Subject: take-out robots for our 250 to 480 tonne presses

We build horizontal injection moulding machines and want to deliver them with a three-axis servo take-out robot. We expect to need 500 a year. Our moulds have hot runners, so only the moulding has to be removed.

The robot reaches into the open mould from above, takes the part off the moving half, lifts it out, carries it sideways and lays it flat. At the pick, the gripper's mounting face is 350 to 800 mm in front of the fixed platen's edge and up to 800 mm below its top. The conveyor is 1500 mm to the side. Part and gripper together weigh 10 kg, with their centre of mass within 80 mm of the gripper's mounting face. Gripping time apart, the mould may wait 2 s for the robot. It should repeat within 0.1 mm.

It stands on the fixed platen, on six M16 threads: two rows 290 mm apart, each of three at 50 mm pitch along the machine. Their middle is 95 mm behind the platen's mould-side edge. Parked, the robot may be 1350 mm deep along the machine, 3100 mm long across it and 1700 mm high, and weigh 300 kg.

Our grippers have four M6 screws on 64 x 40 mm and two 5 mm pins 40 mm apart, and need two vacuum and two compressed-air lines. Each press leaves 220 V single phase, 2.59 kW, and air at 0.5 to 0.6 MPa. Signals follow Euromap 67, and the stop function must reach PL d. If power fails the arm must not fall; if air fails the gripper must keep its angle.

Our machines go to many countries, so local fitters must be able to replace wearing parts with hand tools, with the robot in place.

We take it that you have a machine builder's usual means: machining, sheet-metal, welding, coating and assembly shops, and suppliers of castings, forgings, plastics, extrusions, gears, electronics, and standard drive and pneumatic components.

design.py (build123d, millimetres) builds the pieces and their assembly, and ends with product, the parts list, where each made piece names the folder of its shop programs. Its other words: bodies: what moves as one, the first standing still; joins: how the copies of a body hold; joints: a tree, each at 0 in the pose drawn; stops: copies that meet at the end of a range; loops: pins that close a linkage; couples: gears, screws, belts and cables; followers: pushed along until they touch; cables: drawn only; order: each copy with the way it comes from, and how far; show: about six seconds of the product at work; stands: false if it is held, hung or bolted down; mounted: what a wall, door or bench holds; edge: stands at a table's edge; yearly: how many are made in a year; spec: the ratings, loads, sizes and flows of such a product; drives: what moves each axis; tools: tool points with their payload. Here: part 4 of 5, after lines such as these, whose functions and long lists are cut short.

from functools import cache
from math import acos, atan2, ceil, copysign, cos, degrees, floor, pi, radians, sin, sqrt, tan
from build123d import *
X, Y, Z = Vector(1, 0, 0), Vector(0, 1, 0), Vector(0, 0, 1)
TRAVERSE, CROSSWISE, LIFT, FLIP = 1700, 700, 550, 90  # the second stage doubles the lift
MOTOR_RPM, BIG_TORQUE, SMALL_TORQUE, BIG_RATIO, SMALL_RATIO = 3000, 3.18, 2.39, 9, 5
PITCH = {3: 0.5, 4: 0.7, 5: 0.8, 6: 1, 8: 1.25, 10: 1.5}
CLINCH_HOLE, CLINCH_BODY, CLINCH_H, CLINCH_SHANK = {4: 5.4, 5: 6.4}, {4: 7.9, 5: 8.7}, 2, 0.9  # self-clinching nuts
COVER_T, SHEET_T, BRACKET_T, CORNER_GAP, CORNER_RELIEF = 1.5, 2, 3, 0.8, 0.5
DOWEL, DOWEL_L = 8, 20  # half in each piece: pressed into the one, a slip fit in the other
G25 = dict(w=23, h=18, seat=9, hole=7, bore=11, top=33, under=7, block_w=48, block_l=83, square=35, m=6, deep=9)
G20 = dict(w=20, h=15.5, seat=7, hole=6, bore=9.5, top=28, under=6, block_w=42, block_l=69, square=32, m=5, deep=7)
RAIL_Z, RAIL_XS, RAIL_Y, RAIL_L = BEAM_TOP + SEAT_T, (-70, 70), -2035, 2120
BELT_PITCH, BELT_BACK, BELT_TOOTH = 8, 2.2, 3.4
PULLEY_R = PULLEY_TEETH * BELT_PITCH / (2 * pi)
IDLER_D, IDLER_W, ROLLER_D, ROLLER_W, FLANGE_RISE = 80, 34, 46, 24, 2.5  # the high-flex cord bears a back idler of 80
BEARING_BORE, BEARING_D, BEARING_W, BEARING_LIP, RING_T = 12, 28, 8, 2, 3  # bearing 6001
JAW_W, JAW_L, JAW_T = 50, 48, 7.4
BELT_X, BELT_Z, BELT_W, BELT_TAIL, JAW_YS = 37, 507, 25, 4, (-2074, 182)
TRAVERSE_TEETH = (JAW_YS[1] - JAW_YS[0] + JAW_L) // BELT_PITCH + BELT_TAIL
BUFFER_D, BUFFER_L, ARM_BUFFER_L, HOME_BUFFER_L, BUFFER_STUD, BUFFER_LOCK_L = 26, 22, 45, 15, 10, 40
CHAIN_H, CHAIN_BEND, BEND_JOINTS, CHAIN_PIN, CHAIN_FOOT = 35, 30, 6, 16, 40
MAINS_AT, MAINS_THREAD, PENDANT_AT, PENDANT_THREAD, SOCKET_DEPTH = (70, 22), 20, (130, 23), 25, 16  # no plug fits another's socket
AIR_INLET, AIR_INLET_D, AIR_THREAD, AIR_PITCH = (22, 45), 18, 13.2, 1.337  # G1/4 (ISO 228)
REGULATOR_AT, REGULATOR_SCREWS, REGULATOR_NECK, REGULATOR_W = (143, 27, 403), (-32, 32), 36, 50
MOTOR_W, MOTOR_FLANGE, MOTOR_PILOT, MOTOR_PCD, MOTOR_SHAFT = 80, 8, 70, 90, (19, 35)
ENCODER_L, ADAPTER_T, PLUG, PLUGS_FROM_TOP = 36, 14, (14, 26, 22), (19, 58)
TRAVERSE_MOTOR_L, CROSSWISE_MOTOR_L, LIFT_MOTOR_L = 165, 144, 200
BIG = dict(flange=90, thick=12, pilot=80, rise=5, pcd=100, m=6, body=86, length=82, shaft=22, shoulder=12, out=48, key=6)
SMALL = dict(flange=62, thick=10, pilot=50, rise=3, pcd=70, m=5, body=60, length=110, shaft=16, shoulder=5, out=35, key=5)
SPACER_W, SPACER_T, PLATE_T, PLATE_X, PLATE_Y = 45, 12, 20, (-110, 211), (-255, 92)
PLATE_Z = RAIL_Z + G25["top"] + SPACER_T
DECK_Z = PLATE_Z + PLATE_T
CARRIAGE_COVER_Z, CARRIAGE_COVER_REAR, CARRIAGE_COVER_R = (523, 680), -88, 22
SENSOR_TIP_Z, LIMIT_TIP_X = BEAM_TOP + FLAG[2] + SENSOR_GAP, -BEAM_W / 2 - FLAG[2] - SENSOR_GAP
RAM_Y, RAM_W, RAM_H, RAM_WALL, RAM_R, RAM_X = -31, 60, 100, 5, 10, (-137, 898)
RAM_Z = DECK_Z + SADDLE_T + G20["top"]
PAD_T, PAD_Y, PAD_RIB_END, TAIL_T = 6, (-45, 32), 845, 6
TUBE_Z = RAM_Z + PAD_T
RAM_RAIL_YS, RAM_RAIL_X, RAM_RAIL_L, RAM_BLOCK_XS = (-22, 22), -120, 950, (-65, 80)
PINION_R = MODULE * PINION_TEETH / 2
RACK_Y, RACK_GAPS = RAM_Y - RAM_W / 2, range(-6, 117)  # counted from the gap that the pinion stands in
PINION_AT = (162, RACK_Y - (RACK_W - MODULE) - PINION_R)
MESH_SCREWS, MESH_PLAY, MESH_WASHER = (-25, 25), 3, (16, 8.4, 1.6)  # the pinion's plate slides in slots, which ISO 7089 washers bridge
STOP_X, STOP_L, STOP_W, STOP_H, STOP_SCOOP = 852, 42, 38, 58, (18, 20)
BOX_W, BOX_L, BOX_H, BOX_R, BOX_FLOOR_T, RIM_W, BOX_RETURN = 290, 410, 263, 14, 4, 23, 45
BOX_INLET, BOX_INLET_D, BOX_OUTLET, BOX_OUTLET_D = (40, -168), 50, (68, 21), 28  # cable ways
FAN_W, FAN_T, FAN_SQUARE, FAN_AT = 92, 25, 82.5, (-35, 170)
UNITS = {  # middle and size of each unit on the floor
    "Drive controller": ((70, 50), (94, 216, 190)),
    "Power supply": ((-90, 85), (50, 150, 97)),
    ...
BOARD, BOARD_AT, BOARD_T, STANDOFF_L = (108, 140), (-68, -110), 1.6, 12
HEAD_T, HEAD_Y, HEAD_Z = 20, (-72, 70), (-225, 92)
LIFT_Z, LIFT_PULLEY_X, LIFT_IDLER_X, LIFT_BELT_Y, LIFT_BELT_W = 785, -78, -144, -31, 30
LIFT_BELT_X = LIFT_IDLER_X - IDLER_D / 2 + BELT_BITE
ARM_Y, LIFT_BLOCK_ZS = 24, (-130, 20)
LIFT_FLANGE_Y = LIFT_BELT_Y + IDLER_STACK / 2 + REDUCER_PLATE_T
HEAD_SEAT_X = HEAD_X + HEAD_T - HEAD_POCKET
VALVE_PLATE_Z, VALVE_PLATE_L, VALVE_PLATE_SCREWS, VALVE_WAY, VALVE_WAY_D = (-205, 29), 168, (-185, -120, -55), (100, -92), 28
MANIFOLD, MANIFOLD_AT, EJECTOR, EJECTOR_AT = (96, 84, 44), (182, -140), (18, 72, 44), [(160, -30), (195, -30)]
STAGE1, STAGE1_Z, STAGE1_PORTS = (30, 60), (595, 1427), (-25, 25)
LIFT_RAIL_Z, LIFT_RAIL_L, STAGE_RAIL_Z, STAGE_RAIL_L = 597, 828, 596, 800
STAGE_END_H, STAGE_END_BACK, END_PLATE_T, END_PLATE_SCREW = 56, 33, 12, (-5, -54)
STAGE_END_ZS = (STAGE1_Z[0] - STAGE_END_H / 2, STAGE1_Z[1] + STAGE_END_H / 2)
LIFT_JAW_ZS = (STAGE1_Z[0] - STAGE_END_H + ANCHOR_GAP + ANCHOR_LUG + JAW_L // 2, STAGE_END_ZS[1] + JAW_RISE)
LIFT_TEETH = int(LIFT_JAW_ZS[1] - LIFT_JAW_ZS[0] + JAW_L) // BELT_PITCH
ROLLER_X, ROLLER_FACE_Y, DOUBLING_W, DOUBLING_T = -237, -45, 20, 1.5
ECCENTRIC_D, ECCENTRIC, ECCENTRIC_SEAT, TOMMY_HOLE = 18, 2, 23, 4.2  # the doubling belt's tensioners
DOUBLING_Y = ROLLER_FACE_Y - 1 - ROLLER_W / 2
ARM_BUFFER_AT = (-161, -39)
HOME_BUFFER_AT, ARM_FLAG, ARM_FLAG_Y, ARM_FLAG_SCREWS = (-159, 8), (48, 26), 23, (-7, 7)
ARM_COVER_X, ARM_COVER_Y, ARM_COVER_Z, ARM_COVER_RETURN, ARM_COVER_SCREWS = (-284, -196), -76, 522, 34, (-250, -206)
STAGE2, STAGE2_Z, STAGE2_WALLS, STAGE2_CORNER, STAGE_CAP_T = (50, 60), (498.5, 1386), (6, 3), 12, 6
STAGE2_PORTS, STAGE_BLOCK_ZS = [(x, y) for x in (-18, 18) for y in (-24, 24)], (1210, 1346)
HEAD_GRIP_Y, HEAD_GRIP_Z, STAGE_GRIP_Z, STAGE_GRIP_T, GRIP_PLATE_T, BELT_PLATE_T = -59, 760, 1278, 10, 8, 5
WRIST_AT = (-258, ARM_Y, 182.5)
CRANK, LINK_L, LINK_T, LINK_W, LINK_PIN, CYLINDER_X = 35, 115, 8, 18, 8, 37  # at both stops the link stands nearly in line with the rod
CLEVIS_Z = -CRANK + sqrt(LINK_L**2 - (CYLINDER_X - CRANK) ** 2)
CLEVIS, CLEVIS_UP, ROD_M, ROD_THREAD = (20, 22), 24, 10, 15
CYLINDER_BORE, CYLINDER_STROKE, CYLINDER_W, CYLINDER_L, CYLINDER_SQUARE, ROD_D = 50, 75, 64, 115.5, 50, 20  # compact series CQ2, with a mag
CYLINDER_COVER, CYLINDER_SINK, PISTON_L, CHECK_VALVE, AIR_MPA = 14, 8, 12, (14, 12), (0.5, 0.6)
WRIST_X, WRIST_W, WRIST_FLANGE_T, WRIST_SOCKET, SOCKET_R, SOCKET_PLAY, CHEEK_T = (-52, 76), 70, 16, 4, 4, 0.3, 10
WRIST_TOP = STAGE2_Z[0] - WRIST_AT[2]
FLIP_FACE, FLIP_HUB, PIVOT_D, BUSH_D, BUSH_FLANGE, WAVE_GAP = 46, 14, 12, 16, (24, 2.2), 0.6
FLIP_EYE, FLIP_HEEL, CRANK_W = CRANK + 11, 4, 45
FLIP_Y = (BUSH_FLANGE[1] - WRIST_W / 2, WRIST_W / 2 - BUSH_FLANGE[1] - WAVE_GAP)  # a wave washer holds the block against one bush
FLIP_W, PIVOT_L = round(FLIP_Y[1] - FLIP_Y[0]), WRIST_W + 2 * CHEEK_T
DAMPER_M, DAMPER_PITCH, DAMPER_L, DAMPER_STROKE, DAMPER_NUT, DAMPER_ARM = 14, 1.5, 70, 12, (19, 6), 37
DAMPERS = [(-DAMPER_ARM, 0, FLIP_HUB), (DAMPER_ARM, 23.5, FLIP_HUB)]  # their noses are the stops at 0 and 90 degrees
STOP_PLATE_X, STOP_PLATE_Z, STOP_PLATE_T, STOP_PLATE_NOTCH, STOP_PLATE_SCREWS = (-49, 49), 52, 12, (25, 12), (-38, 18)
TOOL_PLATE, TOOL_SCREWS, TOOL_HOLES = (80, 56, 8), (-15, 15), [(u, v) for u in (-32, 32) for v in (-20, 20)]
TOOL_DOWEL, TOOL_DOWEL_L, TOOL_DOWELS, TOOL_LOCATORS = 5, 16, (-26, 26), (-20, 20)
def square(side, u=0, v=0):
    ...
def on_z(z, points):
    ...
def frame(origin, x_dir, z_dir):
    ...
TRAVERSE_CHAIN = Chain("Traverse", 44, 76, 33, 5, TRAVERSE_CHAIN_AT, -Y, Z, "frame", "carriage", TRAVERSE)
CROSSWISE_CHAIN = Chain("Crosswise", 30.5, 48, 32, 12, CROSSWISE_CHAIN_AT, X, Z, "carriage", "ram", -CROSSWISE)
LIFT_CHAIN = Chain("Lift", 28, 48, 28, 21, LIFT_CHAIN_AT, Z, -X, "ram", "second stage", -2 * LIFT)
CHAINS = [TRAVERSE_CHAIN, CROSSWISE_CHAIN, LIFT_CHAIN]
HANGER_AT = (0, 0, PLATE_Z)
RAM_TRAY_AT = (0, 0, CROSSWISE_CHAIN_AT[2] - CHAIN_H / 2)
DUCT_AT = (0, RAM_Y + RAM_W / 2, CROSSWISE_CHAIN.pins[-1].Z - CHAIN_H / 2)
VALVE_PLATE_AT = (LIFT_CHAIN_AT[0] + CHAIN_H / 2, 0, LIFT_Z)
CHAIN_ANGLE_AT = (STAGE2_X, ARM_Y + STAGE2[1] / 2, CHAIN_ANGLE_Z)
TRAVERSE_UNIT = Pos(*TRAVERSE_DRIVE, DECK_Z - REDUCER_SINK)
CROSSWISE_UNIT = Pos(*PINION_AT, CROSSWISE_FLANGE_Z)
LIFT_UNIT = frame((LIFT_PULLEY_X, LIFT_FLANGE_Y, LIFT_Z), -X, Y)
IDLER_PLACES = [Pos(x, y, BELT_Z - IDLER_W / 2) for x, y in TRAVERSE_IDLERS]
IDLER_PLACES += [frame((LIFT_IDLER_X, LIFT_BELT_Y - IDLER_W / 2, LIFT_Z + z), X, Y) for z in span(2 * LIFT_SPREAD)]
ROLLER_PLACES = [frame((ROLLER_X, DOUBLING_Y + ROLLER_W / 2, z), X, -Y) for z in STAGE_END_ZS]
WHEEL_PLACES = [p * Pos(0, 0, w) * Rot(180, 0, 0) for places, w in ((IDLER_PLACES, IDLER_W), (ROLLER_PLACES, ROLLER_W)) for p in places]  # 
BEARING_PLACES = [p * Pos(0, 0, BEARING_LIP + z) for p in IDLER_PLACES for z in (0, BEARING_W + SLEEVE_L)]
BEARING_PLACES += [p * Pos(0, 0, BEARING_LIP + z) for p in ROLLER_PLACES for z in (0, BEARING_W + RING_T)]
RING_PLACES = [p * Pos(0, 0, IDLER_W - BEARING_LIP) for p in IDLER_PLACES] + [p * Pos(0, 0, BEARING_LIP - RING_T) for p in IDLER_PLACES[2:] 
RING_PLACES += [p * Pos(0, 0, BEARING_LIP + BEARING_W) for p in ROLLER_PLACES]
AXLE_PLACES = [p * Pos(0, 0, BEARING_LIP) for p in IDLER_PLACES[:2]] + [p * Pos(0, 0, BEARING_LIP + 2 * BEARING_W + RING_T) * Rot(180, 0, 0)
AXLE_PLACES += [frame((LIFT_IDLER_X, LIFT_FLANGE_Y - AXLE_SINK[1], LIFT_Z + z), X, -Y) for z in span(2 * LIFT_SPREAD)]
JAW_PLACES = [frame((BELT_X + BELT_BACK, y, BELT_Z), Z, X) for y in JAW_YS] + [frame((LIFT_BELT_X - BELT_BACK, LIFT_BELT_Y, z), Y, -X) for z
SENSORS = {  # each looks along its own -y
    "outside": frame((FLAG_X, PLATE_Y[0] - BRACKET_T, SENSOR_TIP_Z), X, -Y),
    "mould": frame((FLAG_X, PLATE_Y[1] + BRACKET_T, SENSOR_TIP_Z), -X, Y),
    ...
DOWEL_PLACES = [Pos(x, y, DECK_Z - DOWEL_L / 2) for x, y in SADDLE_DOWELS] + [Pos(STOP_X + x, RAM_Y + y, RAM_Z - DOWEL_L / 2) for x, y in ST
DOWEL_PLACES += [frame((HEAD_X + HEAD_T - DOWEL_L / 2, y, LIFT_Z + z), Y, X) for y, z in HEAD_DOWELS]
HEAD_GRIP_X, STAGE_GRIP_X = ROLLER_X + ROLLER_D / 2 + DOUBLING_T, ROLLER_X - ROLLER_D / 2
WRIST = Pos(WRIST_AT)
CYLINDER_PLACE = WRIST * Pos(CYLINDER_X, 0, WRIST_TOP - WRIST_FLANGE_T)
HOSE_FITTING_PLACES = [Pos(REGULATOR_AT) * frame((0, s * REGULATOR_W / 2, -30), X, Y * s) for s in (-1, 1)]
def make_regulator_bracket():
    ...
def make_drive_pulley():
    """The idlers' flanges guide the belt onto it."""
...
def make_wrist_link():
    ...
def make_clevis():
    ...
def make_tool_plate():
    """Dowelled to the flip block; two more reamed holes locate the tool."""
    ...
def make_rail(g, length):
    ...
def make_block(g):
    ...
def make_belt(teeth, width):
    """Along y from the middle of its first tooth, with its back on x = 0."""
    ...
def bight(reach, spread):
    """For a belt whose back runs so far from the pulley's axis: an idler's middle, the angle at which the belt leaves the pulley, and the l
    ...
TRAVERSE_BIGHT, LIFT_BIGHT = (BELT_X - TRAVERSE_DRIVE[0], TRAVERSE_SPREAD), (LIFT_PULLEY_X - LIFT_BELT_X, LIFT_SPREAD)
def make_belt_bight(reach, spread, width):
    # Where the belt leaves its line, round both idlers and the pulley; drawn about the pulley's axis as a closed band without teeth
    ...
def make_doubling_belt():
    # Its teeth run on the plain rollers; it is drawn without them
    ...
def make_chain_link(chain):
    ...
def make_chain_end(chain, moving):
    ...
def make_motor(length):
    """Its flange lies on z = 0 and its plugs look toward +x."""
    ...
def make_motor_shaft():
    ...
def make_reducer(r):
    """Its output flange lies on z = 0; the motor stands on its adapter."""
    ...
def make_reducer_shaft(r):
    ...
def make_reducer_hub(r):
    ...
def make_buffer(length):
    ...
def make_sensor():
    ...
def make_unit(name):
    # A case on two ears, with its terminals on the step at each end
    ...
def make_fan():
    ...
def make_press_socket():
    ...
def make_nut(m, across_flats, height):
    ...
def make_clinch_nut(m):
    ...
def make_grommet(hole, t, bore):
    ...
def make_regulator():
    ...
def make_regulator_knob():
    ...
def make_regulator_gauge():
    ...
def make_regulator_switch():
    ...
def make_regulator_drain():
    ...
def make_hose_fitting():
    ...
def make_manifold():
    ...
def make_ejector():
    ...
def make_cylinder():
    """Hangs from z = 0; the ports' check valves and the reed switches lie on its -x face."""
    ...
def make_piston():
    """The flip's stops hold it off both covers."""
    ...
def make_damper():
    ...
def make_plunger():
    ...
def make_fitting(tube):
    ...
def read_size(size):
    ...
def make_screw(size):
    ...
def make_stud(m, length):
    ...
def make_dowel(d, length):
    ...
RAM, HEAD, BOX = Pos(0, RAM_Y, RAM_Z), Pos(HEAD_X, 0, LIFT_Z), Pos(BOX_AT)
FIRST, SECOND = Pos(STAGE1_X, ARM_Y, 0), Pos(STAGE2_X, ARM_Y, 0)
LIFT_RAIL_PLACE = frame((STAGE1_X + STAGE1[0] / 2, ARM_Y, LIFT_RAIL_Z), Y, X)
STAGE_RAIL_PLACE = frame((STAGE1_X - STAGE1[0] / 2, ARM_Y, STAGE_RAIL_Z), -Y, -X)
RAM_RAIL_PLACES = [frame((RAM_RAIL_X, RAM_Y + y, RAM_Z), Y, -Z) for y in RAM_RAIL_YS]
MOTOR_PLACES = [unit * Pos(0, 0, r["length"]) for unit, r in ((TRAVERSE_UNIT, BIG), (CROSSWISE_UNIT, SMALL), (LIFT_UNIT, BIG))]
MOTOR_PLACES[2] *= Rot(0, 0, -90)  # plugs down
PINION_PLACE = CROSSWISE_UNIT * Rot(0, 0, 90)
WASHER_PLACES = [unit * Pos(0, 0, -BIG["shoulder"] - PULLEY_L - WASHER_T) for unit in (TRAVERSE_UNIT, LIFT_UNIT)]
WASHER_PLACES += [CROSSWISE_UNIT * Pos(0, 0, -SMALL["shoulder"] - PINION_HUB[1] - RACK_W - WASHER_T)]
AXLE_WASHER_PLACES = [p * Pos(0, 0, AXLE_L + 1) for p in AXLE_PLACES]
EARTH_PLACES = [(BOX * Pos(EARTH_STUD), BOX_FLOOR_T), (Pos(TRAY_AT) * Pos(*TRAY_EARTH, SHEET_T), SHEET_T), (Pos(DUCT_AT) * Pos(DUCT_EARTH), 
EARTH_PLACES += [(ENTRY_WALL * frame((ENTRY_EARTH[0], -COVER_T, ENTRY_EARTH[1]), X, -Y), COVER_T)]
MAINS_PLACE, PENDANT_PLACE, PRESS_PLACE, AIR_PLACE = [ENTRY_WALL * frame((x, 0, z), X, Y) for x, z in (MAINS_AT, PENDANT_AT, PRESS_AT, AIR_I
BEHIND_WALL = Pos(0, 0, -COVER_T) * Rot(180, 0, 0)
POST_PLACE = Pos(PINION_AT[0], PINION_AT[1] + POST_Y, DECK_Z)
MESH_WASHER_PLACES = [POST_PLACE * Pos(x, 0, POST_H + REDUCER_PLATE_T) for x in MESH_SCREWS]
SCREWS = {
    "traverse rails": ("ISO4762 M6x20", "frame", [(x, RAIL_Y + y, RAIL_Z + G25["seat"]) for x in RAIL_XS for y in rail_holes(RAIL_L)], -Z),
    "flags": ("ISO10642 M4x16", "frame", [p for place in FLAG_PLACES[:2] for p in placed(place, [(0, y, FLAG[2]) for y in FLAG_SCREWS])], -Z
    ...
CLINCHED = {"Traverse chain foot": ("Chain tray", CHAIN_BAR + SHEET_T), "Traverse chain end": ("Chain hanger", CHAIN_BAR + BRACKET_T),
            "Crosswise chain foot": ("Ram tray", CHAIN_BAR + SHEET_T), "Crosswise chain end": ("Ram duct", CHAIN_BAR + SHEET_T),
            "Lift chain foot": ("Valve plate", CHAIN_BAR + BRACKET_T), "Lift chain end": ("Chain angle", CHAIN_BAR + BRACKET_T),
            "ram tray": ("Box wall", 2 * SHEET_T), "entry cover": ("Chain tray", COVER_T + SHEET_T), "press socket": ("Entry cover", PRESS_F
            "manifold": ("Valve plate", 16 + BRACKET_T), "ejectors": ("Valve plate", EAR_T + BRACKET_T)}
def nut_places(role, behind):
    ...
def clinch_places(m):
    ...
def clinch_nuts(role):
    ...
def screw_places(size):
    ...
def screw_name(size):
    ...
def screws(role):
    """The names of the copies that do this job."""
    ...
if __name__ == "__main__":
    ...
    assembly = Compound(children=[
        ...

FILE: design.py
        PENDANT_PLACE * BEHIND_WALL * make_nut(PENDANT_THREAD, 32, 4),  # Pendant nut-1
        PRESS_PLACE * make_press_socket(),  # Press socket-1
        AIR_PLACE * make_grommet(AIR_INLET_D, COVER_T, AIR_INLET_D - 4),  # Grommet-1
        Pos(REGULATOR_AT) * make_regulator_bracket(),  # Regulator bracket-1
        Pos(REGULATOR_AT) * make_regulator(),  # Regulator-1
        Pos(REGULATOR_AT) * make_regulator_knob(),  # Regulator knob-1
        Pos(REGULATOR_AT) * make_regulator_gauge(),  # Regulator gauge-1
        Pos(REGULATOR_AT) * make_regulator_switch(),  # Pressure switch-1
        Pos(REGULATOR_AT) * make_regulator_drain(),  # Regulator drain-1
        Pos(REGULATOR_AT) * Pos(0, 0, SHEET_T) * ring(44, REGULATOR_NECK, 5),  # Regulator nut-1
        *[place * make_hose_fitting() for place in HOSE_FITTING_PLACES],  # Hose fitting
        Pos(0, 0, PLATE_Z) * make_carriage_plate(),  # Carriage plate-1
        *[Pos(x, 0, PLATE_Z - SPACER_T) * make_block_spacer() for x in RAIL_XS],  # Block spacer
        Pos(0, 0, CARRIAGE_COVER_Z[0]) * make_carriage_cover(),  # Carriage cover-1
        Pos(0, PLATE_Y[0], SENSOR_TIP_Z) * make_sensor_bracket(),  # Sensor bracket-1
        Pos(0, PLATE_Y[1], 0) * make_rear_bracket(),  # Rear bracket-1
        *[place * make_sensor() for place in SENSORS.values()],  # Proximity switch
        Pos(HANGER_AT) * make_chain_hanger(),  # Chain hanger-1
        *[unit * make_reducer(BIG) for unit in (TRAVERSE_UNIT, LIFT_UNIT)],  # Large reducer
        *[unit * make_reducer_shaft(BIG) for unit in (TRAVERSE_UNIT, LIFT_UNIT)],  # Large reducer shaft
        *[unit * make_reducer_hub(BIG) for unit in (TRAVERSE_UNIT, LIFT_UNIT)],  # Large reducer hub
        CROSSWISE_UNIT * make_reducer(SMALL),  # Small reducer-1
        PINION_PLACE * make_reducer_shaft(SMALL),  # Small reducer shaft-1
        CROSSWISE_UNIT * make_reducer_hub(SMALL),  # Small reducer hub-1
        MOTOR_PLACES[0] * make_motor(TRAVERSE_MOTOR_L),  # Traverse motor-1
        MOTOR_PLACES[0] * make_motor_shaft(),  # Traverse motor shaft-1
        MOTOR_PLACES[1] * make_motor(CROSSWISE_MOTOR_L),  # Crosswise motor-1
        MOTOR_PLACES[1] * make_motor_shaft(),  # Crosswise motor shaft-1
        MOTOR_PLACES[2] * make_motor(LIFT_MOTOR_L),  # Lift motor-1
        MOTOR_PLACES[2] * make_motor_shaft(),  # Lift motor shaft-1
        *[unit * Pos(0, 0, -BIG["shoulder"]) * make_drive_pulley() for unit in (TRAVERSE_UNIT, LIFT_UNIT)],  # Drive pulley
        PINION_PLACE * Pos(0, 0, -SMALL["shoulder"]) * make_pinion(),  # Pinion-1
        *[place * make_shaft_washer() for place in WASHER_PLACES],  # Shaft washer
        *[place * make_traverse_idler() for place in WHEEL_PLACES[:2]],  # Traverse idler
        *[place * make_lift_idler() for place in WHEEL_PLACES[2:4]],  # Lift idler
        *[place * make_doubling_roller() for place in WHEEL_PLACES[4:]],  # Doubling roller
        *[place * ring(17.1, BEARING_BORE, BEARING_W) for place in BEARING_PLACES],  # Bearing inner ring
        *[place * ring(BEARING_D, 17.7, BEARING_W) for place in BEARING_PLACES],  # Bearing outer ring
        *[place * Pos(0, 0, BEARING_LIP + BEARING_W) * make_bearing_sleeve() for place in IDLER_PLACES],  # Bearing sleeve
        *[place * make_spacer_ring() for place in RING_PLACES],  # Spacer ring
        *[place * make_axle() for place in AXLE_PLACES],  # Axle
        *[place * make_axle_washer() for place in AXLE_WASHER_PLACES],  # Axle washer
        Pos(0, 0, DECK_Z) * make_saddle(),  # Saddle-1
        *[place * make_dowel(DOWEL, DOWEL_L) for place in DOWEL_PLACES],  # Dowel
        POST_PLACE * make_pinion_post(),  # Pinion post-1
        CROSSWISE_UNIT * make_pinion_plate(),  # Pinion plate-1
        *[place * ring(*MESH_WASHER) for place in MESH_WASHER_PLACES],  # Mesh washer
        Pos(0, 0, DECK_Z) * make_box_shelf(),  # Box shelf-1
        BOX * make_box_floor(),  # Box floor-1
        BOX * make_box_wall(),  # Box wall-1
        BOX * make_box_end(),  # Box end-1
        BOX * Pos(0, 0, BOX_H) * make_box_rim(),  # Box rim-1
        BOX * Pos(0, 0, BOX_H) * make_box_lid(),  # Box lid-1
        BOX * Pos(UNITS["Drive controller"][0]) * make_unit("Drive controller"),  # Drive controller-1
        BOX * Pos(UNITS["Power supply"][0]) * make_unit("Power supply"),  # Power supply-1
        BOX * Pos(UNITS["Contactor"][0]) * make_unit("Contactor"),  # Contactor-1
        BOX * Pos(UNITS["Breaker"][0]) * make_unit("Breaker"),  # Breaker-1
        BOX * Pos(UNITS["Braking resistor"][0]) * make_unit("Braking resistor"),  # Braking resistor-1
        BOX * Pos(UNITS["Line filter"][0]) * make_unit("Line filter"),  # Line filter-1
        BOX * Pos(UNITS["Safety relay"][0]) * make_unit("Safety relay"),  # Safety relay-1
        BOX * Pos(FAN_AT[0], BOX_L / 2 - SHEET_T, FAN_AT[1]) * make_fan(),  # Fan-1
        *[place * make_nut(4, 7, 5) for place in nut_places("fan", SHEET_T + FAN_T)],  # Fan nut
        *[BOX * Pos(x, y, -BOX_FLOOR_T) * ring(4.2, 3, STANDOFF_L) for x, y in STANDOFFS],  # Standoff
        *[place * Pos(0, 0, -t) * make_stud(5, STANDOFF_L) for place, t in EARTH_PLACES],  # Earth stud
        *[place * make_nut(5, 8, 4.7) for place, _ in EARTH_PLACES],  # Earth nut
        BOX * Pos(*BOARD_AT, STANDOFF_L - BOX_FLOOR_T) * make_relay_board(),  # Relay board-1
        Pos(RAM_TRAY_AT) * make_ram_tray(),  # Ram tray-1
        BOX * Pos(BOX_INLET) * make_grommet(BOX_INLET_D, BOX_FLOOR_T, BOX_INLET_D - 3),  # Inlet grommet-1
        BOX * frame((BOX_OUTLET[0], SHEET_T - BOX_L / 2, BOX_OUTLET[1]), X, Y) * make_grommet(BOX_OUTLET_D, 2 * SHEET_T, BOX_OUTLET_D - 3),  # Outlet grommet-1
        RAM * Pos(0, 0, PAD_T) * make_ram_tube(),  # Ram tube-1
        RAM * make_rail_pad(),  # Rail pad-1
        RAM * Pos(RAM_X[0], 0, 0) * make_nose_plate(),  # Nose plate-1
        RAM * Pos(RAM_X[1], 0, 0) * make_tail_plate(),  # Tail plate-1
        RAM * Pos(STOP_X, 0, 0) * make_tail_stop(),  # Tail stop-1
        Pos(PINION_AT[0], RACK_Y, TUBE_Z) * make_rack(),  # Rack-1
        *[place * make_rail(G20, RAM_RAIL_L) for place in RAM_RAIL_PLACES],  # Ram rail
        *[place * Pos(0, x - RAM_RAIL_X, 0) * make_block(G20) for place in RAM_RAIL_PLACES for x in RAM_BLOCK_XS],  # Ram block
        Pos(DUCT_AT) * make_ram_duct(),  # Ram duct-1
        HEAD * make_head_plate(),  # Head plate-1
        HEAD * Pos(0, 0, HEAD_Z[1]) * make_head_stop(),  # Head stop-1
        Pos(HEAD_SEAT_X, IDLER_CHEEK_Y, LIFT_Z) * make_idler_cheek(),  # Idler cheek-1
        Pos(LIFT_PULLEY_X, LIFT_FLANGE_Y, LIFT_Z) * make_lift_plate(),  # Lift plate-1
        Pos(LIFT_PULLEY_X, 0, LIFT_Z) * make_lift_cover(),  # Lift cover-1
        Pos(VALVE_PLATE_AT) * make_valve_plate(),  # Valve plate-1
        Pos(VALVE_PLATE_AT) * frame((BRACKET_T, *VALVE_WAY), Y, X) * make_grommet(VALVE_WAY_D, BRACKET_T, VALVE_WAY_D - 3),  # Valve grommet-1
        Pos(VALVE_PLATE_AT) * Pos(BRACKET_T, *MANIFOLD_AT) * make_manifold(),  # Valve manifold-1
        *[Pos(VALVE_PLATE_AT) * Pos(0, y, z) * make_ejector() for y, z in EJECTOR_AT],  # Vacuum ejector
        Pos(HEAD_GRIP_X, 0, HEAD_GRIP_Z) * make_head_grip(),  # Head grip-1
        Pos(HEAD_GRIP_X, 0, HEAD_GRIP_Z) * make_grip_jaw(),  # Grip jaw-1
        FIRST * Pos(0, 0, STAGE1_Z[0]) * make_first_stage(),  # First stage-1
        *[FIRST * Pos(0, 0, z) * make_stage_end() for z in STAGE_END_ZS],  # Stage end
        FIRST * Pos(0, 0, END_PLATE_ZS[0]) * make_bottom_plate(),  # Bottom plate-1
        FIRST * Pos(0, 0, END_PLATE_ZS[1]) * make_top_plate(),  # Top plate-1
        frame((*ARM_BUFFER_AT, END_PLATE_ZS[1]), X, -Z) * make_buffer(ARM_BUFFER_L),  # Arm buffer-1
        Pos(*HOME_BUFFER_AT, END_PLATE_ZS[0] + END_PLATE_T) * make_buffer(HOME_BUFFER_L),  # Home buffer-1
        JAW_PLACES[3] * make_belt_anchor(),  # Belt anchor-1
        FIRST * Pos(JAW_SEAT, ARM_FLAG_Y, STAGE_END_ZS[0]) * make_arm_flag(),  # Arm flag-1
        *[frame((ROLLER_X - ECCENTRIC, ROLLER_FACE_Y, z), X, Y) * make_eccentric_bush() for z in STAGE_END_ZS],  # Eccentric bush
        LIFT_RAIL_PLACE * make_rail(G25, LIFT_RAIL_L),  # Lift rail-1
        *[LIFT_RAIL_PLACE * Pos(0, LIFT_Z + z - LIFT_RAIL_Z, 0) * make_block(G25) for z in LIFT_BLOCK_ZS],  # Lift block
        STAGE_RAIL_PLACE * make_rail(G20, STAGE_RAIL_L),  # Stage rail-1
        *[STAGE_RAIL_PLACE * Pos(0, z - STAGE_RAIL_Z, 0) * make_block(G20) for z in STAGE_BLOCK_ZS],  # Stage block
        frame((LIFT_BELT_X, LIFT_BELT_Y, LIFT_JAW_ZS[0] - (JAW_L - BELT_PITCH) / 2), -X, Y) * make_belt(LIFT_TEETH, LIFT_BELT_W),  # Lift belt-1
        LIFT_UNIT * Pos(0, 0, LIFT_BELT_Y - LIFT_FLANGE_Y) * make_belt_bight(*LIFT_BIGHT, LIFT_BELT_W),  # Lift belt bight-1
        *[place * Pos(0, 0, -BELT_BACK - BELT_PLATE_T) * make_belt_plate() for place in JAW_PLACES[2:]],  # Belt plate
        Pos(ROLLER_X, DOUBLING_Y, sum(STAGE_END_ZS) / 2) * make_doubling_belt(),  # Doubling belt-1
        Pos(ARM_COVER_X[0], ARM_COVER_Y, ARM_COVER_Z) * make_arm_cover(),  # Arm cover-1
        SECOND * Pos(0, 0, STAGE2_Z[0]) * make_second_stage(),  # Second stage-1
        SECOND * Pos(0, 0, STAGE2_Z[1]) * make_stage_cap(),  # Stage cap-1
        Pos(STAGE_GRIP_X, ARM_Y, STAGE_GRIP_Z) * make_stage_grip(),  # Stage grip-1
        Pos(STAGE_GRIP_X, 0, STAGE_GRIP_Z) * make_grip_plate(),  # Grip plate-1
        Pos(CHAIN_ANGLE_AT) * make_chain_angle(),  # Chain angle-1
        WRIST * Pos(0, 0, WRIST_TOP) * make_wrist_flange(),  # Wrist flange-1

        *[place * make_wrist_cheek() for place in CHEEK_PLACES],  # Wrist cheek
        *[place * make_wrist_bush() for place in BUSH_PLACES],  # Wrist bush
        *[place * make_fitting(6) for place in FITTING_PLACES[:2]],  # Air fitting
        *[place * make_fitting(4) for place in FITTING_PLACES[2:]],  # Gripper fitting
        WRIST * Pos(0, 0, STOP_PLATE_Z) * make_stop_plate(),  # Stop plate-1
        *[place * make_damper() for place in DAMPER_PLACES],  # Shock absorber
        *[place * make_plunger() for place in PLUNGER_PLACES],  # Absorber plunger
        *[WRIST * Pos(x, y, STOP_PLATE_Z + STOP_PLATE_T) * make_nut(DAMPER_M, *DAMPER_NUT) for x, y, _ in DAMPERS],  # Absorber nut
        CYLINDER_PLACE * make_cylinder(),  # Wrist cylinder-1
        CYLINDER_PLACE * make_piston(),  # Wrist piston-1
        Pos(CLEVIS_AT) * make_clevis(),  # Clevis-1
        frame(CLEVIS_AT - Y * CLEVIS[1] / 2, X, Y) * make_dowel(LINK_PIN, CLEVIS[1]),  # Clevis pin-1
        frame(CRANK_AT, CLEVIS_AT - CRANK_AT, Y) * make_wrist_link(),  # Wrist link-1
        frame(CRANK_AT + Y * FLIP_Y[0], X, Y) * make_dowel(LINK_PIN, CRANK_W),  # Crank pin-1
        WRIST * make_flip_block(),  # Flip block-1
        WRIST * frame((0, -PIVOT_L / 2, 0), X, Y) * make_dowel(PIVOT_D, PIVOT_L),  # Wrist pin-1
        WRIST * frame((0, FLIP_Y[1], 0), X, Y) * ring(BUSH_FLANGE[0], PIVOT_D + 1, 0.5),  # Wave washer-1
        *[WRIST * frame((-FLIP_FACE - TOOL_PLATE[2], y, 0), Y, X) * make_dowel(TOOL_DOWEL, TOOL_DOWEL_L) for y in TOOL_DOWELS],  # Tool dowel
        WRIST * Pos(-FLIP_FACE, 0, 0) * make_tool_plate(),  # Tool plate-1
        TRAVERSE_CHAIN.foot * make_chain_end(TRAVERSE_CHAIN, False),  # Traverse chain foot-1
        *[place * make_chain_link(TRAVERSE_CHAIN) for place in TRAVERSE_CHAIN.frames],  # Traverse chain link
        TRAVERSE_CHAIN.end * make_chain_end(TRAVERSE_CHAIN, True),  # Traverse chain end-1
        CROSSWISE_CHAIN.foot * make_chain_end(CROSSWISE_CHAIN, False),  # Crosswise chain foot-1
        *[place * make_chain_link(CROSSWISE_CHAIN) for place in CROSSWISE_CHAIN.frames],  # Crosswise chain link
        CROSSWISE_CHAIN.end * make_chain_end(CROSSWISE_CHAIN, True),  # Crosswise chain end-1
        LIFT_CHAIN.foot * make_chain_end(LIFT_CHAIN, False),  # Lift chain foot-1
        *[place * make_chain_link(LIFT_CHAIN) for place in LIFT_CHAIN.frames],  # Lift chain link
        LIFT_CHAIN.end * make_chain_end(LIFT_CHAIN, True),  # Lift chain end-1
        *[place * make_clinch_nut(4) for _, place in clinch_places(4)],  # Clinch nut M4
        *[place * make_clinch_nut(5) for _, place in clinch_places(5)],  # Clinch nut M5
        *[place * make_screw("ISO10642 M4x16") for place in screw_places("ISO10642 M4x16")],  # Countersunk screw M4x16
        *[place * make_screw("ISO10642 M5x25") for place in screw_places("ISO10642 M5x25")],  # Countersunk screw M5x25
        *[place * make_screw("ISO10642 M6x20") for place in screw_places("ISO10642 M6x20")],  # Countersunk screw M6x20
        *[place * make_screw("ISO4026 M6x6") for place in screw_places("ISO4026 M6x6")],  # Set screw M6x6
        *[place * make_screw("ISO4026 M6x16") for place in screw_places("ISO4026 M6x16")],  # Set screw M6x16
        *[place * make_screw("ISO4026 M8x20") for place in screw_places("ISO4026 M8x20")],  # Set screw M8x20
        *[place * make_screw("ISO4026 M8x40") for place in screw_places("ISO4026 M8x40")],  # Set screw M8x40
        *[place * make_screw("ISO4026 M10x25") for place in screw_places("ISO4026 M10x25")],  # Set screw M10x25
        *[place * make_screw("ISO4762 M3x25") for place in screw_places("ISO4762 M3x25")],  # Cap screw M3x25
        *[place * make_screw("ISO4762 M4x8") for place in screw_places("ISO4762 M4x8")],  # Cap screw M4x8
        *[place * make_screw("ISO4762 M4x25") for place in screw_places("ISO4762 M4x25")],  # Cap screw M4x25
        *[place * make_screw("ISO4762 M5x12") for place in screw_places("ISO4762 M5x12")],  # Cap screw M5x12
        *[place * make_screw("ISO4762 M5x14") for place in screw_places("ISO4762 M5x14")],  # Cap screw M5x14
        *[place * make_screw("ISO4762 M5x16") for place in screw_places("ISO4762 M5x16")],  # Cap screw M5x16
        *[place * make_screw("ISO4762 M5x20") for place in screw_places("ISO4762 M5x20")],  # Cap screw M5x20
        *[place * make_screw("ISO4762 M5x50") for place in screw_places("ISO4762 M5x50")],  # Cap screw M5x50
        *[place * make_screw("ISO4762 M5x55") for place in screw_places("ISO4762 M5x55")],  # Cap screw M5x55
        *[place * make_screw("ISO4762 M5x60") for place in screw_places("ISO4762 M5x60")],  # Cap screw M5x60
        *[place * make_screw("ISO4762 M6x16") for place in screw_places("ISO4762 M6x16")],  # Cap screw M6x16
        *[place * make_screw("ISO4762 M6x20") for place in screw_places("ISO4762 M6x20")],  # Cap screw M6x20
        *[place * make_screw("ISO4762 M6x25") for place in screw_places("ISO4762 M6x25")],  # Cap screw M6x25
        *[place * make_screw("ISO4762 M6x30") for place in screw_places("ISO4762 M6x30")],  # Cap screw M6x30
        *[place * make_screw("ISO4762 M6x80") for place in screw_places("ISO4762 M6x80")],  # Cap screw M6x80
        *[place * make_screw("ISO4762 M6x120") for place in screw_places("ISO4762 M6x120")],  # Cap screw M6x120
        *[place * make_screw("ISO4762 M8x25") for place in screw_places("ISO4762 M8x25")],  # Cap screw M8x25
        *[place * make_screw("ISO4762 M8x30") for place in screw_places("ISO4762 M8x30")],  # Cap screw M8x30
        *[place * make_screw("ISO4762 M8x60") for place in screw_places("ISO4762 M8x60")],  # Cap screw M8x60
        *[place * make_screw("ISO7380 M3x6") for place in screw_places("ISO7380 M3x6")],  # Button screw M3x6
        *[place * make_screw("ISO7380 M4x8") for place in screw_places("ISO7380 M4x8")],  # Button screw M4x8
        *[place * make_screw("ISO7380 M4x10") for place in screw_places("ISO7380 M4x10")],  # Button screw M4x10
        *[place * make_screw("ISO7380 M4x35") for place in screw_places("ISO7380 M4x35")],  # Button screw M4x35
        *[place * make_screw("ISO7380 M5x10") for place in screw_places("ISO7380 M5x10")],  # Button screw M5x10
        *[place * make_screw("ISO7380 M5x25") for place in screw_places("ISO7380 M5x25")],  # Button screw M5x25
        *[place * make_screw("ISO7380 M6x10") for place in screw_places("ISO7380 M6x10")],  # Button screw M6x10
        *[place * make_screw("ISO7380 M6x12") for place in screw_places("ISO7380 M6x12")],  # Button screw M6x12
        *[place * make_screw("ISO7380 M6x16") for place in screw_places("ISO7380 M6x16")],  # Button screw M6x16
    ])


# ======== Pieces
def made(material, finish, *names):
    return {name: {"folder": name.lower().replace(" ", "_"), "material": material, "finish": finish} for name in names}


def bought(what, material, finish, grams=None, threads=None):
    return {"bought": what, "material": material, "finish": finish} | ({"grams": grams} if grams else {}) | ({"threads": threads} if threads else {})


def threads(points, way, d, depth, male=False, pitch=None):
    return [{"male": male, "d": d, "pitch": pitch or PITCH[d], "from": list(p), "to": list(Vector(p) + way * depth)} for p in points]


def guide(name, g, size, length):
    what = f"linear ball guide, low series {size}, rail {length} long"
    return {f"{name} rail": bought(what, "bearing steel 100Cr6", "steel"),
            f"{name} block": bought(what, "bearing steel 100Cr6", "steel", threads=threads(on_z(g["top"], square(g["square"])), -Z, g["m"], g["deep"]))}


def reducer(name, r, what, grams):
    holes_in = threads(on_z(0, bolt_square(r["pcd"])), Z, r["m"], r["thick"]) + threads(on_z(r["length"], bolt_square(MOTOR_PCD)), -Z, 5, ADAPTER_T - 2)
    return {name: bought(what, "aluminium 6061-T6", "aluminium", grams, holes_in), f"{name} hub": bought(what, "steel C45", "steel"),
            f"{name} shaft": bought(what, "alloy steel 42CrMo4", "steel", threads=threads([(0, 0, -r["out"])], Z, r["m"], 14))}


def motor(name, what, grams):
    return {name: bought(what, "aluminium 6061-T6", BLACK, grams), f"{name} shaft": bought(what, "steel C45", "steel")}


def open_belt(axis, width, teeth, loop, finish):
    """One belt: its straight run and its bight."""
    what = f"open timing belt HTD 8M x {width}, high-flex steel cord, for back idlers from {IDLER_D}, {teeth + round(bight(*loop)[2] / BELT_PITCH)} teeth"
    return {name: bought(what, "TPU", finish) for name in (f"{axis} belt", f"{axis} belt bight")}


def round_socket(name, what, thread):
    return {f"{name} socket": bought(f"keyed panel connector M{thread}, {what}", "PA6-GF30", "black plastic", threads=threads([(0, 0, 0)], -Z, thread, SOCKET_DEPTH, True, 1.5)),
            f"{name} nut": bought(f"lock nut M{thread} x 1.5", "brass C360", "nickel", threads=threads([(0, 0, 0)], Z, thread, 4, pitch=1.5))}


WHITE, BLACK, ORANGE, ALUMINIUM = "white paint", "#1c1c1e paint", "#d9731a plastic", "aluminium 6061-T6"
REGULATOR = "air filter regulator G1/4 with gauge and 24 V pressure switch, 0.05 to 0.85 MPa"
CYLINDER = f"compact air cylinder, bore {CYLINDER_BORE}, stroke {CYLINDER_STROKE}, with pilot check valves, flow controls and two reed switches"
DAMPER = f"hydraulic shock absorber M{DAMPER_M} x {DAMPER_PITCH}, stroke {DAMPER_STROKE}, 20 J, with stop collar and side-load guide"
STUD = threads([(0, 0, 0)], -Z, 8, BUFFER_STUD, male=True)
PIECES = {
    **made("mild steel S235", WHITE, "Foot", "Side plate", "Web", "Inner rib", "Outer rib", "Traverse beam", "Rail seat", "Ram tube", "Rail pad", "Nose plate", "Tail plate",
           "Box floor", "Box rim"),
    **made("steel DC01", WHITE, "Chain tray", "Entry cover", "Regulator bracket", "Carriage cover", "Sensor bracket", "Rear bracket", "Chain hanger", "Box wall",
           "Box end", "Ram tray", "Ram duct", "Lift cover", "Valve plate", "Arm cover", "Chain angle"),
    **made(ALUMINIUM, "aluminium", "End block", "Belt carrier", "Traverse idler", "Lift idler", "Doubling roller", "Carriage plate", "Block spacer", "Saddle", "Pinion post",
           "Pinion plate", "Box shelf", "Head plate", "Lift plate", "Idler cheek", "Head grip", "Stage end", "Bottom plate", "Belt plate", "Stage grip", "Grip plate",
           "Wrist flange", "Wrist cheek", "Stop plate", "Flip block", "Belt holder", "Buffer block", "Belt jaw", "Belt anchor"),
    **made("aluminium 7075-T6", "aluminium", "Drive pulley"),
    **made(ALUMINIUM, "black anodised", "Grip jaw", "Head stop", "Top plate", "Stage cap", "Tool plate"),
    **made("aluminium 6063-T6", "aluminium", "First stage", "Second stage"),
    **made("aluminium 5052-H32", "black anodised", "Rating plate"),
    **made("mild steel S235", "zinc steel", "Zone flag", "Home dog", "Arm flag", "Tail stop"),
    **made("steel C45", "blackened steel", "Pinion", "Rack", "Clevis"),
    **made("alloy steel 42CrMo4", "blackened steel", "Axle"),
    **made("free-cutting steel 11SMnPb30", "blackened steel", "Bearing sleeve", "Spacer ring", "Shaft washer", "Axle washer", "Eccentric bush"),
    **made("phosphor bronze", "bronze", "Wrist bush", "Wrist link"),
    **made("ABS", "white plastic", "End cap", "Box lid"),
    **made("FR4", "green plastic", "Relay board"),
    **guide("Traverse", G25, 25, RAIL_L), **guide("Ram", G20, 20, RAM_RAIL_L), **guide("Lift", G25, 25, LIFT_RAIL_L), **guide("Stage", G20, 20, STAGE_RAIL_L),
    **reducer("Large reducer", BIG, "planetary reducer, frame 90, 9:1, 3200 N radial at mid-shaft, with clamp hub", 3500),
    **reducer("Small reducer", SMALL, "planetary reducer, frame 60, 5:1, with clamp hub", 1000),
    **motor("Traverse motor", "AC servo motor 220 V 1000 W, 3000 rpm, with absolute encoder", 2700),
    **motor("Crosswise motor", "AC servo motor 220 V 750 W, 3000 rpm, with absolute encoder", 2200),
    **motor("Lift motor", "AC servo motor 220 V 1000 W, 3000 rpm, with absolute encoder and 24 V brake", 3500),
    **open_belt("Traverse", BELT_W, TRAVERSE_TEETH, TRAVERSE_BIGHT, "black rubber"),
    **open_belt("Lift", LIFT_BELT_W, LIFT_TEETH, LIFT_BIGHT, "#e8e6e0 plastic"),
    "Doubling belt": bought("timing belt HTD 5M x 20, steel cord, joined endless at 1935", "TPU", "black rubber"),
    **{f"{chain.name} chain {word}": bought(f"cable chain {CHAIN_H} x {chain.width}, pitch {chain.pitch}", "PA6-GF30", "#38383c plastic")
       for chain in CHAINS for word in ("foot", "link", "end")},
    "Bearing inner ring": {"bought": "BEARING 6001"}, "Bearing outer ring": {"bought": "BEARING 6001"},
    "Dowel": {"bought": f"ISO2338 {DOWEL}x{DOWEL_L}"}, "Tool dowel": {"bought": f"ISO2338 {TOOL_DOWEL}x{TOOL_DOWEL_L}"},
    "Wrist pin": {"bought": f"ISO2338 {PIVOT_D}x{PIVOT_L}"}, "Wave washer": {"bought": f"DIN137 M{PIVOT_D}"},
    "Crank pin": {"bought": f"ISO2338 {LINK_PIN}x{CRANK_W}"}, "Clevis pin": {"bought": f"ISO2338 {LINK_PIN}x{CLEVIS[1]}"},
    "Standoff": {"bought": f"STANDOFF M3x{STANDOFF_L}"}, "Earth stud": {"bought": "STUD M5x12"}, "Earth nut": {"bought": "ISO4032 M5"},
    **{f"Clinch nut M{m}": {"bought": f"CLINCH M{m}"} for m in CLINCH_HOLE}, "Fan nut": {"bought": "ISO10511 M4"}, "Buffer nut": {"bought": "ISO4032 M8"},
    "Mesh washer": {"bought": "ISO7089 M8"},
    "Beam buffer": bought("polyurethane buffer 26 x 22 with M8 stud", "TPU", "black plastic", threads=STUD),
    "Ram buffer": bought("polyurethane buffer 26 x 22 with M8 stud", "TPU", ORANGE, threads=STUD),
    "Arm buffer": bought("polyurethane buffer 26 x 45 with M8 stud", "TPU", ORANGE, threads=STUD),
    "Home buffer": bought("polyurethane buffer 26 x 15 with M8 stud", "TPU", "black plastic", threads=STUD),
    "Proximity switch": bought("shielded inductive proximity switch 18 x 18, range 4, 24 V NPN", "ABS", "#d8d8d4 plastic", 20),
    **round_socket("Mains", "3 pins, 250 V 16 A", MAINS_THREAD), **round_socket("Pendant", "19 sockets, 50 V 3 A", PENDANT_THREAD),
    "Press socket": bought("Euromap 67 connector, 50 poles, 250 V 10 A, in a bulkhead housing size 32A", "aluminium A380", "#b4b0a8 paint", 190),
    **{name: bought(f"rubber grommet for a hole of {d}", "rubber", "black rubber")
       for name, d in (("Grommet", AIR_INLET_D), ("Inlet grommet", BOX_INLET_D), ("Outlet grommet", BOX_OUTLET_D), ("Valve grommet", VALVE_WAY_D))},
    "Regulator": bought(REGULATOR, "aluminium A380", "#b4b0a8 paint", 380, threads([(0, 0, 8)], -Z, REGULATOR_NECK, 8, True, 1.5)
                        + [port for s in (-1, 1) for port in threads([(0, s * REGULATOR_W / 2, -30)], -Y * s, AIR_THREAD, 9, pitch=AIR_PITCH)]),
    "Hose fitting": bought("push-in fitting G1/4 for tube 8, with its seal", "brass C360", "nickel", threads=threads([(0, 0, 0)], -Z, AIR_THREAD, 7, True, AIR_PITCH)),
    "Regulator knob": bought(REGULATOR, "acetal (POM)", "black plastic"), "Regulator drain": bought(REGULATOR, "acetal (POM)", "black plastic"),
    "Regulator gauge": bought(REGULATOR, "ABS", ORANGE), "Pressure switch": bought(REGULATOR, "PBT-GF30", "black plastic"),
    "Regulator nut": bought("panel nut M36 x 1.5", "acetal (POM)", ORANGE, threads=threads([(0, 0, 0)], Z, REGULATOR_NECK, 5, pitch=1.5)),
    "Drive controller": bought("three-axis servo drive and controller 220 V 2.75 kW, with dynamic brakes, two-channel STO, pendant port, and 24 V inputs and outputs",
                               "aluminium 6061-T6", "#50545a paint", 4200),
    "Safety relay": bought("safety relay 24 V 3 W, category 3 PL d, two channels, monitored reset, force-guided contacts: instant and 0.5 s delayed", "PA6", "#e0c020 plastic", 220),
    "Power supply": bought("power supply 220 V to 24 V 100 W", "aluminium 5052-H32", "aluminium", 520),
    "Contactor": bought("contactor 250 V 25 A with mirror contact, coil 24 V 3 W", "PA6", "#d8d8d4 plastic", 380),
    "Breaker": bought("two-pole circuit breaker 250 V C16, on its screw-down base", "PA6", "#d8d8d4 plastic", 230),
    "Braking resistor": bought("braking resistor 40 ohm 200 W with thermal switch", "aluminium 6063-T6", "aluminium", 330),
    "Line filter": bought("line filter 250 V 20 A", "steel DC01", "zinc steel", 260),
    "Fan": bought("fan 92 x 25, 24 V 3 W", "PBT-GF30", "black plastic", 100),
    "Valve manifold": bought("manifold with five solenoid valves 24 V 1.5 W", "aluminium A380", "#b4b0a8 paint", 600),
    "Vacuum ejector": bought("vacuum ejector with vacuum switch 24 V", "PBT-GF30", "black plastic", 70),
    "Wrist cylinder": bought(CYLINDER, "aluminium 6063-T6", "aluminium", 850),
    "Wrist piston": bought(CYLINDER, "steel C45", "chrome", threads=threads([(0, 0, CLEVIS_Z + CLEVIS_UP - FLANGE_UNDER)], Z, ROD_M, ROD_THREAD)),
    **{name: bought(f"push-in bulkhead fitting M10 for tube {tube}", "brass C360", "nickel", threads=threads([(0, 0, 0)], -Z, 10, CHEEK_T + 3, True))
       for name, tube in (("Air fitting", 6), ("Gripper fitting", 4))},
    "Shock absorber": bought(DAMPER, "steel C45", "blackened steel", threads=threads([(0, 0, 0)], Z, DAMPER_M, DAMPER_L, True, DAMPER_PITCH)),
    "Absorber plunger": bought(DAMPER, "steel C45", "chrome"),
    "Absorber nut": bought(f"lock nut M{DAMPER_M} x {DAMPER_PITCH}", "steel C45", "zinc steel", threads=threads([(0, 0, 0)], Z, DAMPER_M, DAMPER_NUT[1], pitch=DAMPER_PITCH)),
    **{screw_name(size): {"bought": size} for size, *_ in SCREWS.values()},
}
PIECES["Ram tube"]["inside"] = "blackened steel"  # the tube keeps its mill scale


# ======== Links
def the(*names):
    """The first copy of each."""
    return [f"{name}-1" for name in names]


def each(name, *numbers):
    return [f"{name}-{k}" for k in numbers]


def bearings(*wheels):
    return [k for wheel in wheels for k in (2 * wheel - 1, 2 * wheel)]


def switch(name):
    return f"Proximity switch-{list(SENSORS).index(name) + 1}"


WHEELS = {f"traverse idler {k}": (k, f"Traverse idler-{k}", "carriage", IDLER_PLACES[k - 1]) for k in (1, 2)}
WHEELS |= {f"lift idler {k}": (k + 2, f"Lift idler-{k}", "ram", IDLER_PLACES[k + 1]) for k in (1, 2)}
WHEELS |= {f"roller {k}": (k + 4, f"Doubling roller-{k}", "first stage", ROLLER_PLACES[k - 1]) for k in (1, 2)}
BODIES = {
    "frame": the("Foot"),
    "carriage": the("Carriage plate", "Carriage cover", "Sensor bracket", "Rear bracket", "Chain hanger", "Large reducer", "Small reducer", "Traverse motor", "Crosswise motor", "Saddle",
                    "Traverse belt bight", "Pinion post", "Pinion plate", "Box shelf", "Box floor", "Box wall", "Box end", "Box rim", "Box lid", *UNITS, "Fan",
                    "Relay board", "Ram tray", "Earth stud", "Earth nut", "Inlet grommet", "Outlet grommet") + each("Fan nut", 1, 2, 3, 4)
    + each("Traverse block", 1, 2, 3, 4) + each("Ram block", 1, 2, 3, 4) + each("Block spacer", 1, 2) + [switch(name) for name in SENSORS if name != "arm up"] + each("Standoff", 1, 2, 3, 4)
    + each("Bearing inner ring", *bearings(1, 2)) + [c for name in ("Axle", "Axle washer", "Bearing sleeve", "Spacer ring", "Dowel", "Mesh washer") for c in each(name, 1, 2)],
    "ram": the("Ram tube", "Rail pad", "Nose plate", "Tail plate", "Tail stop", "Rack", "Ram duct", "Head plate", "Head stop", "Lift plate", "Lift cover", "Lift motor",
               "Idler cheek", "Lift belt bight", "Valve plate", "Valve manifold", "Head grip", "Grip jaw") + each("Dowel", 3, 4, 5, 6) + each("Axle", 5, 6) + each("Axle washer", 5, 6)
    + ["Large reducer-2", switch("arm up"), "Earth stud-3", "Earth nut-3", "Valve grommet-1"] + [c for name in ("Ram rail", "Lift block", "Vacuum ejector") for c in each(name, 1, 2)]
    + each("Ram buffer", 1, 2) + each("Bearing inner ring", *bearings(3, 4)) + each("Bearing sleeve", 3, 4) + each("Spacer ring", 3, 4, 5, 6),
    "first stage": the("First stage", "Top plate", "Bottom plate", "Arm buffer", "Lift rail", "Stage rail", "Lift belt", "Doubling belt", "Arm cover",
                       "Home buffer", "Belt anchor", "Arm flag")
    + each("Stage end", 1, 2) + each("Belt plate", 1, 2) + each("Eccentric bush", 1, 2) + ["Belt jaw-3"] + each("Axle", 3, 4) + each("Axle washer", 3, 4)
    + each("Bearing inner ring", *bearings(5, 6)) + each("Spacer ring", 7, 8, 9, 10),
    "second stage": the("Second stage", "Stage cap", "Stage grip", "Grip plate", "Chain angle", "Wrist flange", "Wrist cylinder", "Stop plate", "Wave washer")
    + [c for name in ("Stage block", "Wrist cheek", "Wrist bush", "Air fitting", "Gripper fitting", "Shock absorber", "Absorber nut") for c in each(name, 1, 2)],
    "wrist": the("Flip block", "Tool plate", "Wrist pin", "Crank pin") + each("Tool dowel", 1, 2),
    **{f"plunger {k}": [f"Absorber plunger-{k}"] for k in (1, 2)},
    "wrist link": the("Wrist link"),
    "piston": the("Wrist piston", "Clevis", "Clevis pin"),
    "traverse rotor": the("Traverse motor shaft", "Large reducer hub"),
    "traverse pulley": the("Large reducer shaft", "Drive pulley", "Shaft washer"),
    "crosswise rotor": the("Crosswise motor shaft", "Small reducer hub"),
    "pinion": the("Small reducer shaft", "Pinion") + ["Shaft washer-3"],
    "lift rotor": ["Lift motor shaft-1", "Large reducer hub-2"],
    "lift pulley": ["Large reducer shaft-2", "Drive pulley-2", "Shaft washer-2"],
    **{name: [wheel] + each("Bearing outer ring", *bearings(k)) for name, (k, wheel, *_) in WHEELS.items()},
}
for role, (_, body, *_) in SCREWS.items():
    BODIES[body] += screws(role)
for role in CLINCHED:
    BODIES[SCREWS[role][1]] += clinch_nuts(role)
for chain in CHAINS:
    BODIES[chain.on] += the(f"{chain.name} chain foot")
    BODIES[f"{chain.name} chain end".lower()] = the(f"{chain.name} chain end")
    for k in range(chain.links):
        BODIES.setdefault(chain.body(k), []).append(f"{chain.name} chain link-{k + 1}")

JOINS = [[a, plate, "weld"] for plate in each("Side plate", 1, 2) for a in the("Foot", "Traverse beam", "Inner rib", "Outer rib") + each("Web", 1, 2)]
JOINS += [[*the(a, b), "weld"] for a, b in (("Ram tube", "Rail pad"), ("Ram tube", "Nose plate"), ("Ram tube", "Tail plate"), ("Box floor", "Box wall"),
                                            ("Box floor", "Box end"), ("Box wall", "Box end"), ("Box rim", "Box wall"), ("Box rim", "Box end"))]
JOINS += [["Rating plate-1", "Side plate-2", "glue"]]
JOINS += [[seat, "Traverse beam-1", "weld"] for seat in each("Rail seat", 1, 2)]
JOINS += [[dowel, f"{piece}-1", "press"] for piece, dowels in (("Carriage plate", each("Dowel", 1, 2)), ("Tail stop", each("Dowel", 3, 4)), ("Nose plate", each("Dowel", 5, 6)),
                                                               ("Flip block", each("Tool dowel", 1, 2))) for dowel in dowels]
JOINS += [[*the(a, b), "snap"] for a, b in (("Grommet", "Entry cover"), ("Inlet grommet", "Box floor"), ("Outlet grommet", "Ram tray"), ("Valve grommet", "Valve plate"))]
JOINS += [[insert, "Box floor-1", "press"] for insert in each("Standoff", 1, 2, 3, 4) + the("Earth stud")]
JOINS += [[f"Earth stud-{k}", f"{sheet}-1", "press"] for k, sheet in ((2, "Chain tray"), (3, "Ram duct"), (4, "Entry cover"))]
JOINS += [[nut, f"{sheet}-1", "press"] for role, (sheet, _) in CLINCHED.items() for nut in clinch_nuts(role)]
JOINS += [[outer, wheel, "press"] for k, wheel, *_ in WHEELS.values() for outer in each("Bearing outer ring", *bearings(k))]
JOINS += [[*the(a, b), "press"] for a, b in (("Wrist pin", "Flip block"), ("Crank pin", "Flip block"), ("Clevis pin", "Clevis"))]
JOINS += [[f"Wrist bush-{k}", f"Wrist cheek-{k}", "press"] for k in (1, 2)]
JOINS += [[jaw, "Traverse belt-1", "clamp"] for jaw in each("Belt jaw", 1, 2)]
JOINS += [[*BODIES[f"{axis} rotor"], "clamp"] for axis in ("traverse", "crosswise", "lift")]


# ======== Joints and drives
def joint(name, kind, on, moves, at, axis, **more):
    return {"name": name, "type": kind, "on": on, "moves": moves, "at": [round(v, 3) for v in Vector(at)], "axis": [round(v) for v in axis], **more}


def spindle(name, on, place):
    return joint(name, "hinge", on, name, place.position, Plane(place).z_dir)


JOINTS = [
    joint("traverse", "slide", "frame", "carriage", (0, 0, RAIL_Z), -Y, range=[0, TRAVERSE]),
    joint("crosswise", "slide", "carriage", "ram", (0, RAM_Y, RAM_Z), -X, range=[0, CROSSWISE]),
    joint("lift", "slide", "ram", "first stage", LIFT_RAIL_PLACE.position, -Z, range=[0, LIFT]),
    joint("telescope", "slide", "first stage", "second stage", STAGE_RAIL_PLACE.position, -Z, range=[0, LIFT]),
    joint("flip", "hinge", "second stage", "wrist", WRIST_AT, -Y, range=[0, FLIP]),
    joint("wrist link", "hinge", "wrist", "wrist link", CRANK_AT, -Y),
    joint("piston", "slide", "second stage", "piston", CLEVIS_AT, Z, range=[0, 2 * CRANK]),
    joint("plunger 1", "slide", "second stage", "plunger 1", DAMPER_PLACES[0].position, Z, range=[-DAMPER_STROKE, 0]),
    joint("plunger 2", "slide", "second stage", "plunger 2", DAMPER_PLACES[1].position, Z, range=[0, DAMPER_STROKE]),
    spindle("traverse pulley", "carriage", TRAVERSE_UNIT), spindle("traverse rotor", "carriage", TRAVERSE_UNIT),
    spindle("pinion", "carriage", CROSSWISE_UNIT), spindle("crosswise rotor", "carriage", CROSSWISE_UNIT),
    spindle("lift pulley", "ram", LIFT_UNIT), spindle("lift rotor", "ram", LIFT_UNIT),
    *[spindle(name, on, place) for name, (_, _, on, place) in WHEELS.items()],
    *[joint(c.body(k), "hinge", c.body(k - 1), c.body(k), c.pins[k], c.along.cross(c.inward), range=[-c.bend(k, 0), CHAIN_BEND - c.bend(k, 0)], limp=True)
      for c in CHAINS for k in c.hinges],
    *[joint(end := f"{c.name} chain end".lower(), "hinge", c.body(c.links), end, c.pins[-1], c.along.cross(c.inward), range=[-10, CHAIN_BEND], limp=True) for c in CHAINS],
]
STOPS = [{"joint": "flip", "at": angle, "between": ["Flip block-1", f"Shock absorber-{k}"]} for k, angle in ((1, 0), (2, FLIP))]
FOLLOWERS = [{"joint": f"plunger {k}", "between": [f"Absorber plunger-{k}", "Flip block-1"], "toward": -1} for k in (1, 2)]
LOOPS = [{"between": ["wrist link", "piston"], "at": list(CLEVIS_AT), "axis": list(Y)}]
LOOPS += [{"between": [f"{c.name} chain end".lower(), c.to], "at": list(p), "axis": list(c.inward)} for c in CHAINS for p in c.screws(True)[0]]
COUPLES = [
    {"follows": "traverse rotor", "drive": "traverse pulley", "ratio": BIG_RATIO, "between": the("Large reducer hub", "Large reducer shaft"), "unit": True},
    {"follows": "crosswise rotor", "drive": "pinion", "ratio": SMALL_RATIO, "between": the("Small reducer hub", "Small reducer shaft"), "unit": True},
    {"follows": "lift rotor", "drive": "lift pulley", "ratio": BIG_RATIO, "between": ["Large reducer hub-2", "Large reducer shaft-2"], "unit": True},
    {"follows": "pinion", "drive": "crosswise", "ratio": degrees(1 / PINION_R), "between": the("Pinion", "Rack")},
    *[{"follows": f"traverse idler {k}", "drive": "traverse", "between": [f"Traverse idler-{k}", "Traverse belt-1"], "friction": True, "ratio": degrees(2 / IDLER_D)} for k in (1, 2)],
    *[{"follows": f"lift idler {k}", "drive": "lift", "between": [f"Lift idler-{k}", "Lift belt-1"], "friction": True} for k in (1, 2)],
    {"follows": "traverse pulley", "drive": "traverse idler 1", "between": the("Drive pulley", "Traverse idler"), "belt": "Traverse belt bight-1", "crossed": True},
    {"follows": "lift pulley", "drive": "lift idler 1", "between": ["Drive pulley-2", "Lift idler-1"], "belt": "Lift belt bight-1", "crossed": True},
    {"follows": "telescope", "drive": "lift", "ratio": 1, "cable": True},
]


def servo(axis, torque, ratio, radius, **more):
    force = torque * ratio / radius * 1000
    return {"joint": axis, "by": the(f"{axis.title()} motor", f"{axis.title()} motor shaft"), "rated": round(force), "peak": round(3 * force),
            "speed": round(MOTOR_RPM / 60 / ratio * 2 * pi * radius), **more}


def flip_torque(mpa):
    """On the rod side; the full bore holds the tool upright with a fifth more."""
    return floor(mpa * pi / 4 * (CYLINDER_BORE**2 - ROD_D**2) * CRANK / 1000)


DRIVES = [servo("traverse", BIG_TORQUE, BIG_RATIO, PULLEY_R), servo("crosswise", SMALL_TORQUE, SMALL_RATIO, PINION_R),
          servo("lift", BIG_TORQUE, BIG_RATIO, PULLEY_R, brake=True),
          {"joint": "flip", "by": the("Wrist cylinder", "Wrist piston"), "rated": flip_torque(AIR_MPA[0]), "peak": flip_torque(AIR_MPA[1]), "speed": 180}]


# ======== Order of assembly
def put(copies, way=None, travel=100):
    return {"put": copies} | ({"from": [round(v) for v in way], "travel": travel} if way else {})


def fix(role):
    size, _, _, way = SCREWS[role]
    return put(screws(role), -way, read_size(size)[2] + 20)


def mount(copies, way, role, travel=100):
    return [put(copies, way, travel), fix(role)]


def group(name, steps, way, travel=200):
    return [{"group": name, "steps": steps}, put([f"@{name}"], way, travel)]


def pressed_in(sheet, earth=None):
    """A sheet gets its nuts and its earth stud on the bench."""
    steps = [put(the(sheet)), *[put(clinch_nuts(role), SCREWS[role][3], 10) for role, (other, _) in CLINCHED.items() if other == sheet]]
    if earth:
        up = Plane(EARTH_PLACES[earth - 1][0]).z_dir
        steps += [put([f"Earth stud-{earth}"], -up, 30), put([f"Earth nut-{earth}"], up, 30)]
    return steps


def clinched(sheet, way, travel=100, earth=None):
    return group(sheet.lower(), pressed_in(sheet, earth), way, travel)


def switches(*names):
    return [step for name in names for step in mount([switch(name)], Plane(SENSORS[name]).z_dir, name, 30)]


def laid(copies, how="threaded"):
    # The open belts are threaded; the endless one is slipped over its rollers, and the chains' links snap together
    return {"put": copies, "in_place": how}


def wheel(name, way):
    """Its bearings are pressed in on the bench."""
    k, copy, _, place = WHEELS[name]
    up, between = Plane(place).z_dir, f"Bearing sleeve-{k}" if k < 5 else f"Spacer ring-{k + 4}"
    second, first = [put([f"Bearing inner ring-{b}", f"Bearing outer ring-{b}"], -up, 50) for b in bearings(k)]
    rings = [put([f"Spacer ring-{k}"], up, 20), put([f"Spacer ring-{k + 2}"], -up, 20)] if k in (3, 4) else []
    return group(name, [put([copy]), first, put([between], -up, 50), second, *rings], way, 80)


def gearing(name, k, way, role):
    return mount([f"{name} reducer{word}-{k}" for word in ("", " shaft", " hub")], way, role)
